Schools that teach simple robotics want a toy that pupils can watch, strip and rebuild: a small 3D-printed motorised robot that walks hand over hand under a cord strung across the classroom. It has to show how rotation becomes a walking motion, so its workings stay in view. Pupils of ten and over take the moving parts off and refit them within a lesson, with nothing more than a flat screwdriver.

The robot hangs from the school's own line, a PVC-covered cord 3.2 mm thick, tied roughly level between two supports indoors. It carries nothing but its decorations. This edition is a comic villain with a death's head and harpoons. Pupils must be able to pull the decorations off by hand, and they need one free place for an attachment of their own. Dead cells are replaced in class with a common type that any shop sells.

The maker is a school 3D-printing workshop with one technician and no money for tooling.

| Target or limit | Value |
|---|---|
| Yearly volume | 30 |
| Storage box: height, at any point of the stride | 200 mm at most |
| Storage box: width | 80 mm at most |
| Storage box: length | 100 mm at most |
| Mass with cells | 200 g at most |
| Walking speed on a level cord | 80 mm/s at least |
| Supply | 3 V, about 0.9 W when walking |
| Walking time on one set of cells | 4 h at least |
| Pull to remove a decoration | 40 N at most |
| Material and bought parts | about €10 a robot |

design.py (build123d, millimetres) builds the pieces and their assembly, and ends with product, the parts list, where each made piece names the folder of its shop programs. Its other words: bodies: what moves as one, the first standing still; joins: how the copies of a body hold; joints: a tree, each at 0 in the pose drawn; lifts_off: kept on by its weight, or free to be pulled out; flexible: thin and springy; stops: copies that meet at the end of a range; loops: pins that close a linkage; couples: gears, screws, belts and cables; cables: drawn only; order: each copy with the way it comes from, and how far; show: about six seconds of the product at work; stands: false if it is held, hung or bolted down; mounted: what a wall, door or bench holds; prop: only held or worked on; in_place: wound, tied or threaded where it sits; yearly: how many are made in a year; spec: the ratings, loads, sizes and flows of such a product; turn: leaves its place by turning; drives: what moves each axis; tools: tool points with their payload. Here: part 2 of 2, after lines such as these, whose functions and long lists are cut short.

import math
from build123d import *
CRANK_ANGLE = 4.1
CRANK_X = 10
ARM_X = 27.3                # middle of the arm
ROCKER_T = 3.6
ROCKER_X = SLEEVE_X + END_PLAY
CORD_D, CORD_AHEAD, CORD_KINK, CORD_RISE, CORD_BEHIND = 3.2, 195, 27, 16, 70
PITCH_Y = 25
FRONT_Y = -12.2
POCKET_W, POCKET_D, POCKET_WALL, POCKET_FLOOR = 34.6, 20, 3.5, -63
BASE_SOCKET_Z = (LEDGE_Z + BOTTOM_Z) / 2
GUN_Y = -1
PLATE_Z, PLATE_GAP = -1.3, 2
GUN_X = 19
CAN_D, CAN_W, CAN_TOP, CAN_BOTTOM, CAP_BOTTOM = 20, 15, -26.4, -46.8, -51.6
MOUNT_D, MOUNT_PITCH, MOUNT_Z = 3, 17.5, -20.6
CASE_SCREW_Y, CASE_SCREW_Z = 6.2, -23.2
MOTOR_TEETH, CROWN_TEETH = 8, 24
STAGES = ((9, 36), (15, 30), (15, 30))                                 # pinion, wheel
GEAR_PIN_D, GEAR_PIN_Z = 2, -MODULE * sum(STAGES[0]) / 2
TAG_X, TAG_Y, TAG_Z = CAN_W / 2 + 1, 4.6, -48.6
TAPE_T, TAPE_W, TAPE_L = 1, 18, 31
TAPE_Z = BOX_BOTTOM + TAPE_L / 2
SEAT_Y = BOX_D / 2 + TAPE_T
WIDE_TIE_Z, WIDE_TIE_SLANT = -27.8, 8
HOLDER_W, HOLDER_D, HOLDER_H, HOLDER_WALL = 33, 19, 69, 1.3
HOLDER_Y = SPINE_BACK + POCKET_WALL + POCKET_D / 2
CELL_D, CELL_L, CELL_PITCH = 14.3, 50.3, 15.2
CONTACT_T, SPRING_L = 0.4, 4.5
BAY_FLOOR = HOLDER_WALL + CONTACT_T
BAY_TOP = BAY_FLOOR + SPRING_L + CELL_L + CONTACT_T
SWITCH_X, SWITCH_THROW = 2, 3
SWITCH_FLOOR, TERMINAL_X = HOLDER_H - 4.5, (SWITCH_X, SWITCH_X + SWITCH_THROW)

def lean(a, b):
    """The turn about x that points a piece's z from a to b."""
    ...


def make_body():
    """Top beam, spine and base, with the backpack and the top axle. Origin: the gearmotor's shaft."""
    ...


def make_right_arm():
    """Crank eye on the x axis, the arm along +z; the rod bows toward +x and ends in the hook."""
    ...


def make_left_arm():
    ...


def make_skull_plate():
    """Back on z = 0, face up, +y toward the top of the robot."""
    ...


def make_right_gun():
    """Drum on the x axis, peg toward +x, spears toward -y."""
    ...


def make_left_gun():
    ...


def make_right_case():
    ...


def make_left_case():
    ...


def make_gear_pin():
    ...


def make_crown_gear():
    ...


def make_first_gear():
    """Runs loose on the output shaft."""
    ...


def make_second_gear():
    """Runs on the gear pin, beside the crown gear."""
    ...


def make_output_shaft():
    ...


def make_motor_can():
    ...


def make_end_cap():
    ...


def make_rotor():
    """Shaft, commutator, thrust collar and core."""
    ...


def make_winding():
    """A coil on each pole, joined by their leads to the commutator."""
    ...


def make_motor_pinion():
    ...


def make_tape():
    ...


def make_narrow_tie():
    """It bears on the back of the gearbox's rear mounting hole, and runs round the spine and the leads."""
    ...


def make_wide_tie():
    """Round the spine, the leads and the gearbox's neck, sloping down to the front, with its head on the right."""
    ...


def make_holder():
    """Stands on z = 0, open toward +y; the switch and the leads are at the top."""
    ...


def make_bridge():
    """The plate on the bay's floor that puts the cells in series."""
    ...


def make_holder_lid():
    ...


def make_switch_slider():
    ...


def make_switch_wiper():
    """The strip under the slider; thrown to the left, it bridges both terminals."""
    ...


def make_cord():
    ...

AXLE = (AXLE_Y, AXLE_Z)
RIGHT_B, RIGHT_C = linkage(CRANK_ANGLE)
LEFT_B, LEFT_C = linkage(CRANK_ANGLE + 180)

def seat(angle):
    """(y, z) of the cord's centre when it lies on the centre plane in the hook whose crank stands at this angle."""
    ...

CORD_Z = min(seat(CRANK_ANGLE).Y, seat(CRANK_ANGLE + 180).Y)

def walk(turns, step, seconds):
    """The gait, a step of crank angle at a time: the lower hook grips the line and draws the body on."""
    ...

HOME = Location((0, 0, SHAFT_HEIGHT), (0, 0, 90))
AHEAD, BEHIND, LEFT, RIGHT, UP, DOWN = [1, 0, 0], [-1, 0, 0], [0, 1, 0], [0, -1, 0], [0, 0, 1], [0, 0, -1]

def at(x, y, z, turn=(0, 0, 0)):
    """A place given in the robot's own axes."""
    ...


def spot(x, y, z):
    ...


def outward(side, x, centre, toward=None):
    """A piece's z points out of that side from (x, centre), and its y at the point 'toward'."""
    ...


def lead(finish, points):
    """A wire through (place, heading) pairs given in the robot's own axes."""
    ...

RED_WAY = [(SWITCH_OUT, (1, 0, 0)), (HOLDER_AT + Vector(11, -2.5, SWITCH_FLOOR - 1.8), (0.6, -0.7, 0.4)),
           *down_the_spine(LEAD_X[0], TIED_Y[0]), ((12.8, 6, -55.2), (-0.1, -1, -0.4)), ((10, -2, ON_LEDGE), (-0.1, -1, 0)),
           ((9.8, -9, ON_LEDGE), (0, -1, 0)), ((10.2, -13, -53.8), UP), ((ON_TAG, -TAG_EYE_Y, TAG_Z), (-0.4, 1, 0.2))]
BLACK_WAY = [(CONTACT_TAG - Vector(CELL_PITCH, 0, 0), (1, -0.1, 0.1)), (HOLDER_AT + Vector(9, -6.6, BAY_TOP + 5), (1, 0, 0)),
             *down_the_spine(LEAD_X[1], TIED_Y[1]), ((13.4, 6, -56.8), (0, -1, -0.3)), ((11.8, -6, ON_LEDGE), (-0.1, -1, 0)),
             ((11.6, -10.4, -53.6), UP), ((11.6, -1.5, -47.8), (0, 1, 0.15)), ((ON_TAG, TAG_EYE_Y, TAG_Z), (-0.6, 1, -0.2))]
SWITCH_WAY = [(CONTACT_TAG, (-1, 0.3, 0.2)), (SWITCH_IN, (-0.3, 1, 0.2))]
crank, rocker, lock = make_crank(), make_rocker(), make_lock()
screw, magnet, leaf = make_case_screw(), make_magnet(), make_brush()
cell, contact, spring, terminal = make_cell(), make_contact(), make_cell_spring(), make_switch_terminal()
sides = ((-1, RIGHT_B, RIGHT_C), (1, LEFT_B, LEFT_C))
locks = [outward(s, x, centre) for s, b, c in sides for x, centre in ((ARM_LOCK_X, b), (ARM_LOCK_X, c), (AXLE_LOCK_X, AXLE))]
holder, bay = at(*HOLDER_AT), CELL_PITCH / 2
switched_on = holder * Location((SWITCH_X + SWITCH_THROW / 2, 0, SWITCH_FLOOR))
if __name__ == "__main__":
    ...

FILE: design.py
    assembly = Compound(children=[
        HOME * make_body(),  # Body-1
        *[outward(s, CRANK_X, (0, 0), b) * crank for s, b, c in sides],  # Crank
        *[outward(s, ROCKER_X, AXLE, c) * rocker for s, b, c in sides],  # Rocker
        at(-ARM_X, *RIGHT_B, (lean(RIGHT_B, RIGHT_C), 0, 0)) * make_right_arm(),  # Right arm-1
        at(ARM_X, *LEFT_B, (lean(LEFT_B, LEFT_C), 0, 0)) * make_left_arm(),  # Left arm-1
        *[place * lock for place in locks],  # Lock
        at(0, FRONT_Y - PLATE_GAP, PLATE_Z, (90, 0, 0)) * make_skull_plate(),  # Skull plate-1
        at(-GUN_X, GUN_Y, BASE_SOCKET_Z) * make_right_gun(),  # Right gun-1
        at(GUN_X, GUN_Y, BASE_SOCKET_Z) * make_left_gun(),  # Left gun-1
        HOME * make_right_case(),  # Gearbox right half-1
        HOME * make_left_case(),  # Gearbox left half-1
        *[at(0, s * CASE_SCREW_Y, CASE_SCREW_Z) * screw for s in (-1, 1)],  # Gearbox screw
        HOME * make_gear_pin(),  # Gear pin-1
        at(0, 0, GEAR_PIN_Z) * make_crown_gear(),  # Crown gear-1
        HOME * make_first_gear(),  # First stepped gear-1
        at(0, 0, GEAR_PIN_Z) * make_second_gear(),  # Second stepped gear-1
        HOME * make_output_shaft(),  # Output shaft-1
        HOME * make_motor_can(),  # Motor can-1
        *[at(0, 0, 0, (0, 0, a)) * magnet for a in (0, 180)],  # Motor magnet
        HOME * make_end_cap(),  # Motor end cap-1
        *[at(0, 0, TAG_Z, (a, 0, 0)) * leaf for a in (0, 180)],  # Motor brush
        HOME * make_rotor(),  # Motor rotor-1
        HOME * make_winding(),  # Motor winding-1
        HOME * make_motor_pinion(),  # Motor pinion-1
        at(0, SEAT_Y - TAPE_T / 2, TAPE_Z) * make_tape(),  # Mounting tape-1
        at(0, 0, MOUNT_Z) * make_narrow_tie(),  # Narrow cable tie-1
        at(0, 0, WIDE_TIE_Z) * make_wide_tie(),  # Wide cable tie-1
        holder * make_holder(),  # Battery holder-1
        holder * make_holder_lid(),  # Holder lid-1
        switched_on * make_switch_slider(),  # Switch slider-1
        switched_on * make_switch_wiper(),  # Switch wiper-1
        *[holder * Location((x, 0, SWITCH_FLOOR)) * terminal for x in TERMINAL_X],  # Switch terminal
        *[holder * Location((x, 0, BAY_TOP)) * contact for x in (bay, -bay)],  # Cell contact
        holder * Location((0, 0, HOLDER_WALL)) * make_bridge(),  # Bridge contact-1
        holder * Location((bay, 0, BAY_FLOOR)) * spring,  # Cell spring-1
        holder * Location((-bay, 0, BAY_TOP - CONTACT_T), (180, 0, 0)) * spring,  # Cell spring-2
        holder * Location((bay, 0, BAY_FLOOR + SPRING_L)) * cell,  # Cell-1
        holder * Location((-bay, 0, BAY_FLOOR + CELL_L), (180, 0, 0)) * cell,  # Cell-2
        at(0, 0, CORD_Z) * make_cord(),  # Cord-1
    ])

BLUE, BLACK, RED = "#2a62e8 plastic", "black plastic", "#d8483c plastic"
GEARMOTOR = "TT gearmotor, dual shaft, 3 V 0.15 A, 90 rpm, with 48:1 gearbox"
HOLDER = "covered 2xAA battery holder 3 V with slide switch and leads"
printed = lambda folder, finish=BLUE: {"folder": folder, "material": "PLA", "finish": finish}
geared = lambda material, finish, grams: {"bought": GEARMOTOR, "material": material, "finish": finish, "grams": grams}
hinge = lambda name, on, moves, x, centre: {"name": name, "type": "hinge", "on": on, "moves": moves, "at": spot(x, *centre), "axis": RIGHT}
mesh = lambda follows, drive, ratio, *between: {"follows": follows, "drive": drive, "ratio": ratio, "between": list(between), "unit": True}
MOTOR_FIXED = ["Gearbox right half-1", "Gearbox left half-1", "Gearbox screw-1", "Gearbox screw-2", "Gear pin-1", "Motor can-1",
               "Motor magnet-1", "Motor magnet-2", "Motor end cap-1", "Motor brush-1", "Motor brush-2"]
CONTACTS = ["Cell contact-1", "Cell contact-2", "Bridge contact-1", "Cell spring-1", "Cell spring-2", "Switch terminal-1", "Switch terminal-2"]
ROTOR = ["Motor rotor-1", "Motor winding-1", "Motor pinion-1"]
PUSHED_ON = [("Lock-1", "Crank-1"), ("Lock-2", "Rocker-1"), ("Lock-3", "Body-1"), ("Lock-4", "Crank-2"), ("Lock-5", "Rocker-2"), ("Lock-6", "Body-1"),
             ("Skull plate-1", "Body-1"), ("Right gun-1", "Body-1"), ("Left gun-1", "Body-1")]
HOOKS = [(arm, spot(0, seat(CRANK_ANGLE + a).X, seat(CRANK_ANGLE + a).Y + CORD_D)) for arm, a in (("Right arm-1", 0), ("Left arm-1", 180))]
WEIGHT = 165
HOOK_KG = 0.18              # the heaviest such robot, on one hook

product = {
    "name": "Zipline robot",
    "yearly": 30,
    "pieces": {
        "Body": printed("body"),
        "Crank": printed("crank"),
        "Rocker": printed("rocker"),
        "Right arm": printed("right_arm"),
        "Left arm": printed("left_arm"),
        "Lock": printed("lock"),
        "Skull plate": printed("skull_plate"),
        "Right gun": printed("right_gun", BLACK),
        "Left gun": printed("left_gun", BLACK),
        "Gearbox right half": geared("ABS", "#ecd03c plastic", 3.9),
        "Gearbox left half": geared("ABS", "#ecd03c plastic", 3.7),
        "Gearbox screw": geared("steel", "zinc steel", 0.4),
        "Gear pin": geared("steel", "steel", 0.4),
        "Crown gear": geared("acetal (POM)", "white plastic", 0.4),
        "First stepped gear": geared("acetal (POM)", "white plastic", 0.6),
        "Second stepped gear": geared("acetal (POM)", "white plastic", 0.6),
        "Output shaft": geared("acetal (POM)", "white plastic", 1.6),
        "Motor can": geared("steel", "zinc steel", 6.4),
        "Motor magnet": geared("ferrite", "dark grey paint", 2),
        "Motor end cap": geared("PA6", BLACK, 1),
        "Motor brush": geared("phosphor bronze", "copper", 0.05),
        "Motor rotor": geared("steel", "steel", 4.6),
        "Motor winding": geared("copper", "copper", 2.4),
        "Motor pinion": geared("acetal (POM)", "white plastic", 0.1),
        "Mounting tape": {"bought": "double-sided foam mounting tape 18 x 1", "material": "foam", "finish": "#303030 plastic", "grams": 0.1},
        "Narrow cable tie": {"bought": "cable tie 2.5 x 100", "material": "PA6", "finish": "#d8d6d0 plastic", "grams": 0.25, "flexible": True},
        "Wide cable tie": {"bought": "cable tie 3.6 x 140", "material": "PA6", "finish": "#d8d6d0 plastic", "grams": 0.5, "flexible": True},
        "Battery holder": {"bought": HOLDER, "material": "ABS", "finish": BLACK, "grams": 11},
        "Holder lid": {"bought": HOLDER, "material": "ABS", "finish": BLACK, "grams": 3},
        "Switch slider": {"bought": HOLDER, "material": "ABS", "finish": BLACK, "grams": 0.2},
        "Switch wiper": {"bought": HOLDER, "material": "phosphor bronze", "finish": "copper", "grams": 0.04},
        "Switch terminal": {"bought": HOLDER, "material": "brass C260", "finish": "nickel", "grams": 0.04},
        "Cell contact": {"bought": HOLDER, "material": "steel", "finish": "nickel", "grams": 0.3},
        "Bridge contact": {"bought": HOLDER, "material": "steel", "finish": "nickel", "grams": 0.6},
        "Cell spring": {"bought": HOLDER, "material": "spring steel", "finish": "nickel", "grams": 0.15, "flexible": True},
        "Cell": {"bought": "CELL AA", "grams": 23.5},
        "Cord": {"bought": "black PVC-covered line 3.2 mm", "material": "PVC", "finish": BLACK, "grams": 5, "prop": True},
    },
    "bodies": {
        "line": ["Cord-1"],
        "frame": ["Body-1", "Lock-3", "Lock-6", "Skull plate-1", "Right gun-1", "Left gun-1", *MOTOR_FIXED, "Mounting tape-1",
                  "Narrow cable tie-1", "Wide cable tie-1", "Battery holder-1", "Holder lid-1", *CONTACTS, "Cell-1", "Cell-2"],
        "cranks": ["Output shaft-1", "Crank-1", "Crank-2", "Lock-1", "Lock-4"],
        "right arm": ["Right arm-1"],
        "left arm": ["Left arm-1"],
        "right rocker": ["Rocker-1", "Lock-2"],
        "left rocker": ["Rocker-2", "Lock-5"],
        "rotor": ROTOR,
        "crown gear": ["Crown gear-1"],
        "first gear": ["First stepped gear-1"],
        "second gear": ["Second stepped gear-1"],
        "slider": ["Switch slider-1", "Switch wiper-1"],
    },
    "joins": [
        ["Crank-1", "Output shaft-1", "press"], ["Crank-2", "Output shaft-1", "press"],
        *[[*pair, "press"] for pair in PUSHED_ON],
        ["Mounting tape-1", "Body-1", "glue"],
        ["Mounting tape-1", "Gearbox right half-1", "glue"], ["Mounting tape-1", "Gearbox left half-1", "glue"],
        *[[tie, held, "tie"] for tie in ("Narrow cable tie-1", "Wide cable tie-1") for held in ("Body-1", "Gearbox right half-1")],
        ["Battery holder-1", "Body-1", "rests"],
    ],
    "joints": [
        {"name": "hang", "type": "turn-slide", "on": "line", "moves": "frame", "at": spot(0, PITCH_Y, CORD_Z), "axis": AHEAD, "about": RIGHT,
         "range": {"slide": [0, 170], "turn": [0, 14]}, "lifts_off": True},
        hinge("crank", "frame", "cranks", 0, (0, 0)),
        hinge("right crank pin", "cranks", "right arm", -ARM_X, RIGHT_B),
        hinge("left crank pin", "cranks", "left arm", ARM_X, LEFT_B),
        hinge("right rocker", "frame", "right rocker", -ROCKER_X - ROCKER_T / 2, AXLE),
        hinge("left rocker", "frame", "left rocker", ROCKER_X + ROCKER_T / 2, AXLE),
        hinge("second gear", "frame", "second gear", 5, (0, GEAR_PIN_Z)),
        hinge("first gear", "frame", "first gear", 2, (0, 0)),
        hinge("crown gear", "frame", "crown gear", 0, (0, GEAR_PIN_Z)),
        {"name": "rotor", "type": "hinge", "on": "frame", "moves": "rotor", "at": spot(0, 0, CAN_TOP), "axis": UP},
        {"name": "switch", "type": "slide", "on": "frame", "moves": "slider", "axis": LEFT, "range": [-SWITCH_THROW, 0],
         "at": spot(SWITCH_X, HOLDER_Y, POCKET_FLOOR + HOLDER_H)},
    ],
    "stops": [{"joint": "hang.turn", "at": 0, "between": ["Right arm-1", "Cord-1"]}],
    "loops": [
        {"between": ["right arm", "right rocker"], "at": spot(-ARM_X, *RIGHT_C), "axis": LEFT},
        {"between": ["left arm", "left rocker"], "at": spot(ARM_X, *LEFT_C), "axis": LEFT},
    ],
    "couples": [
        mesh("second gear", "crank", -STAGES[2][1] / STAGES[2][0], "Second stepped gear-1", "Output shaft-1"),
        mesh("first gear", "second gear", -STAGES[1][1] / STAGES[1][0], "First stepped gear-1", "Second stepped gear-1"),
        mesh("crown gear", "first gear", -STAGES[0][1] / STAGES[0][0], "Crown gear-1", "First stepped gear-1"),
        mesh("rotor", "crown gear", CROWN_TEETH / MOTOR_TEETH, "Motor pinion-1", "Crown gear-1"),
    ],
    # It carries no payload. The hooks take turns to bear the robot itself; here each has that whole weight as its load
    "tools": [{"on": arm, "at": place, "payload_kg": HOOK_KG} for arm, place in HOOKS],
    # At 3 V the gearmotor runs 90 rpm unloaded and stalls at 0.039 N m, half of the catalogue's 0.8 kg cm at 6 V; it is rated at half of stall.
    # With greased pivots, walking asks 0.006 N m on average and 0.017 where the hooks hand over: about 75 rpm and 100 mm/s.
    "drives": [{"joint": "crank", "by": ["Motor can-1", "Motor rotor-1"], "rated": 0.02, "peak": 0.039, "speed": 540, "brake": False}],
    # Supply: one rail, 3 V from two alkaline AA cells in series: 0.15 A unloaded, 0.3 A walking, 0.55 A at the hand-over, 1.1 A stalled.
    # The ties take their pull and hold them 5 mm clear of the crank. Their slack stays inside the backpack, and lets the holder out for new cells.
    "cables": [
        lead(RED, RED_WAY),
        lead(BLACK, BLACK_WAY),
        lead(RED, SWITCH_WAY),
    ],
    "order": [
        {"put": ["Body-1"]},
        {"put": ["Mounting tape-1"], "from": AHEAD, "travel": 40},
        {"group": "drive", "steps": [
            {"put": [*MOTOR_FIXED, *ROTOR, "Crown gear-1", "First stepped gear-1", "Second stepped gear-1", "Output shaft-1"]},
            {"put": ["Crank-1"], "from": RIGHT, "travel": 20},
            {"put": ["Crank-2"], "from": LEFT, "travel": 20}]},
        {"put": ["@drive"], "from": AHEAD, "travel": 50},
        {"group": "battery", "steps": [
            {"put": ["Battery holder-1", "Switch slider-1", "Switch wiper-1", *CONTACTS]},
            {"put": ["Cell-1", "Cell-2"], "from": BEHIND, "travel": 25},
            {"put": ["Holder lid-1"], "from": BEHIND, "travel": 10}]},
        # Switched off, the holder follows its leads in. They go out through the window and are soldered, red to the front tag.
        {"put": ["@battery"], "from": UP, "travel": 80},
        {"put": ["Narrow cable tie-1"], "in_place": "threaded"},
        {"put": ["Wide cable tie-1"], "in_place": "tied"},
        # Each journal and both faces of each eye get a smear of silicone PTFE grease; the pins' ends stay dry.
        # The locks are pushed home against their shoulders, and a flat screwdriver prises them off again.
        {"put": ["Rocker-2"], "from": LEFT, "travel": 20},
        {"put": ["Left arm-1"], "from": LEFT, "travel": 20},
        {"put": ["Lock-4", "Lock-5", "Lock-6"], "from": LEFT, "travel": 15},
        {"put": ["Rocker-1"], "from": RIGHT, "travel": 20},
        {"put": ["Right arm-1"], "from": RIGHT, "travel": 20},
        {"put": ["Lock-1", "Lock-2", "Lock-3"], "from": RIGHT, "travel": 15},
        {"put": ["Skull plate-1"], "from": AHEAD, "travel": 20},
        {"put": ["Right gun-1"], "from": RIGHT, "travel": 20},
        {"put": ["Left gun-1"], "from": LEFT, "travel": 20},
        # The line is tied between two supports, and the finished robot is hooked onto it
        {"put": ["Cord-1"], "in_place": "tied"},
    ],
    "show": [*walk(turns=2, step=10, seconds=5.76), {"move": {"switch": -SWITCH_THROW}, "seconds": 0.4}],
    "spec": {"grams": WEIGHT, "volts": 3, "watts": 0.9,
             "loads": [{"on": arm, "newtons": 10 * HOOK_KG, "way": UP, "at": place} for arm, place in HOOKS]},
    "stands": False,
    "mounted": ["Cord-1"],
}
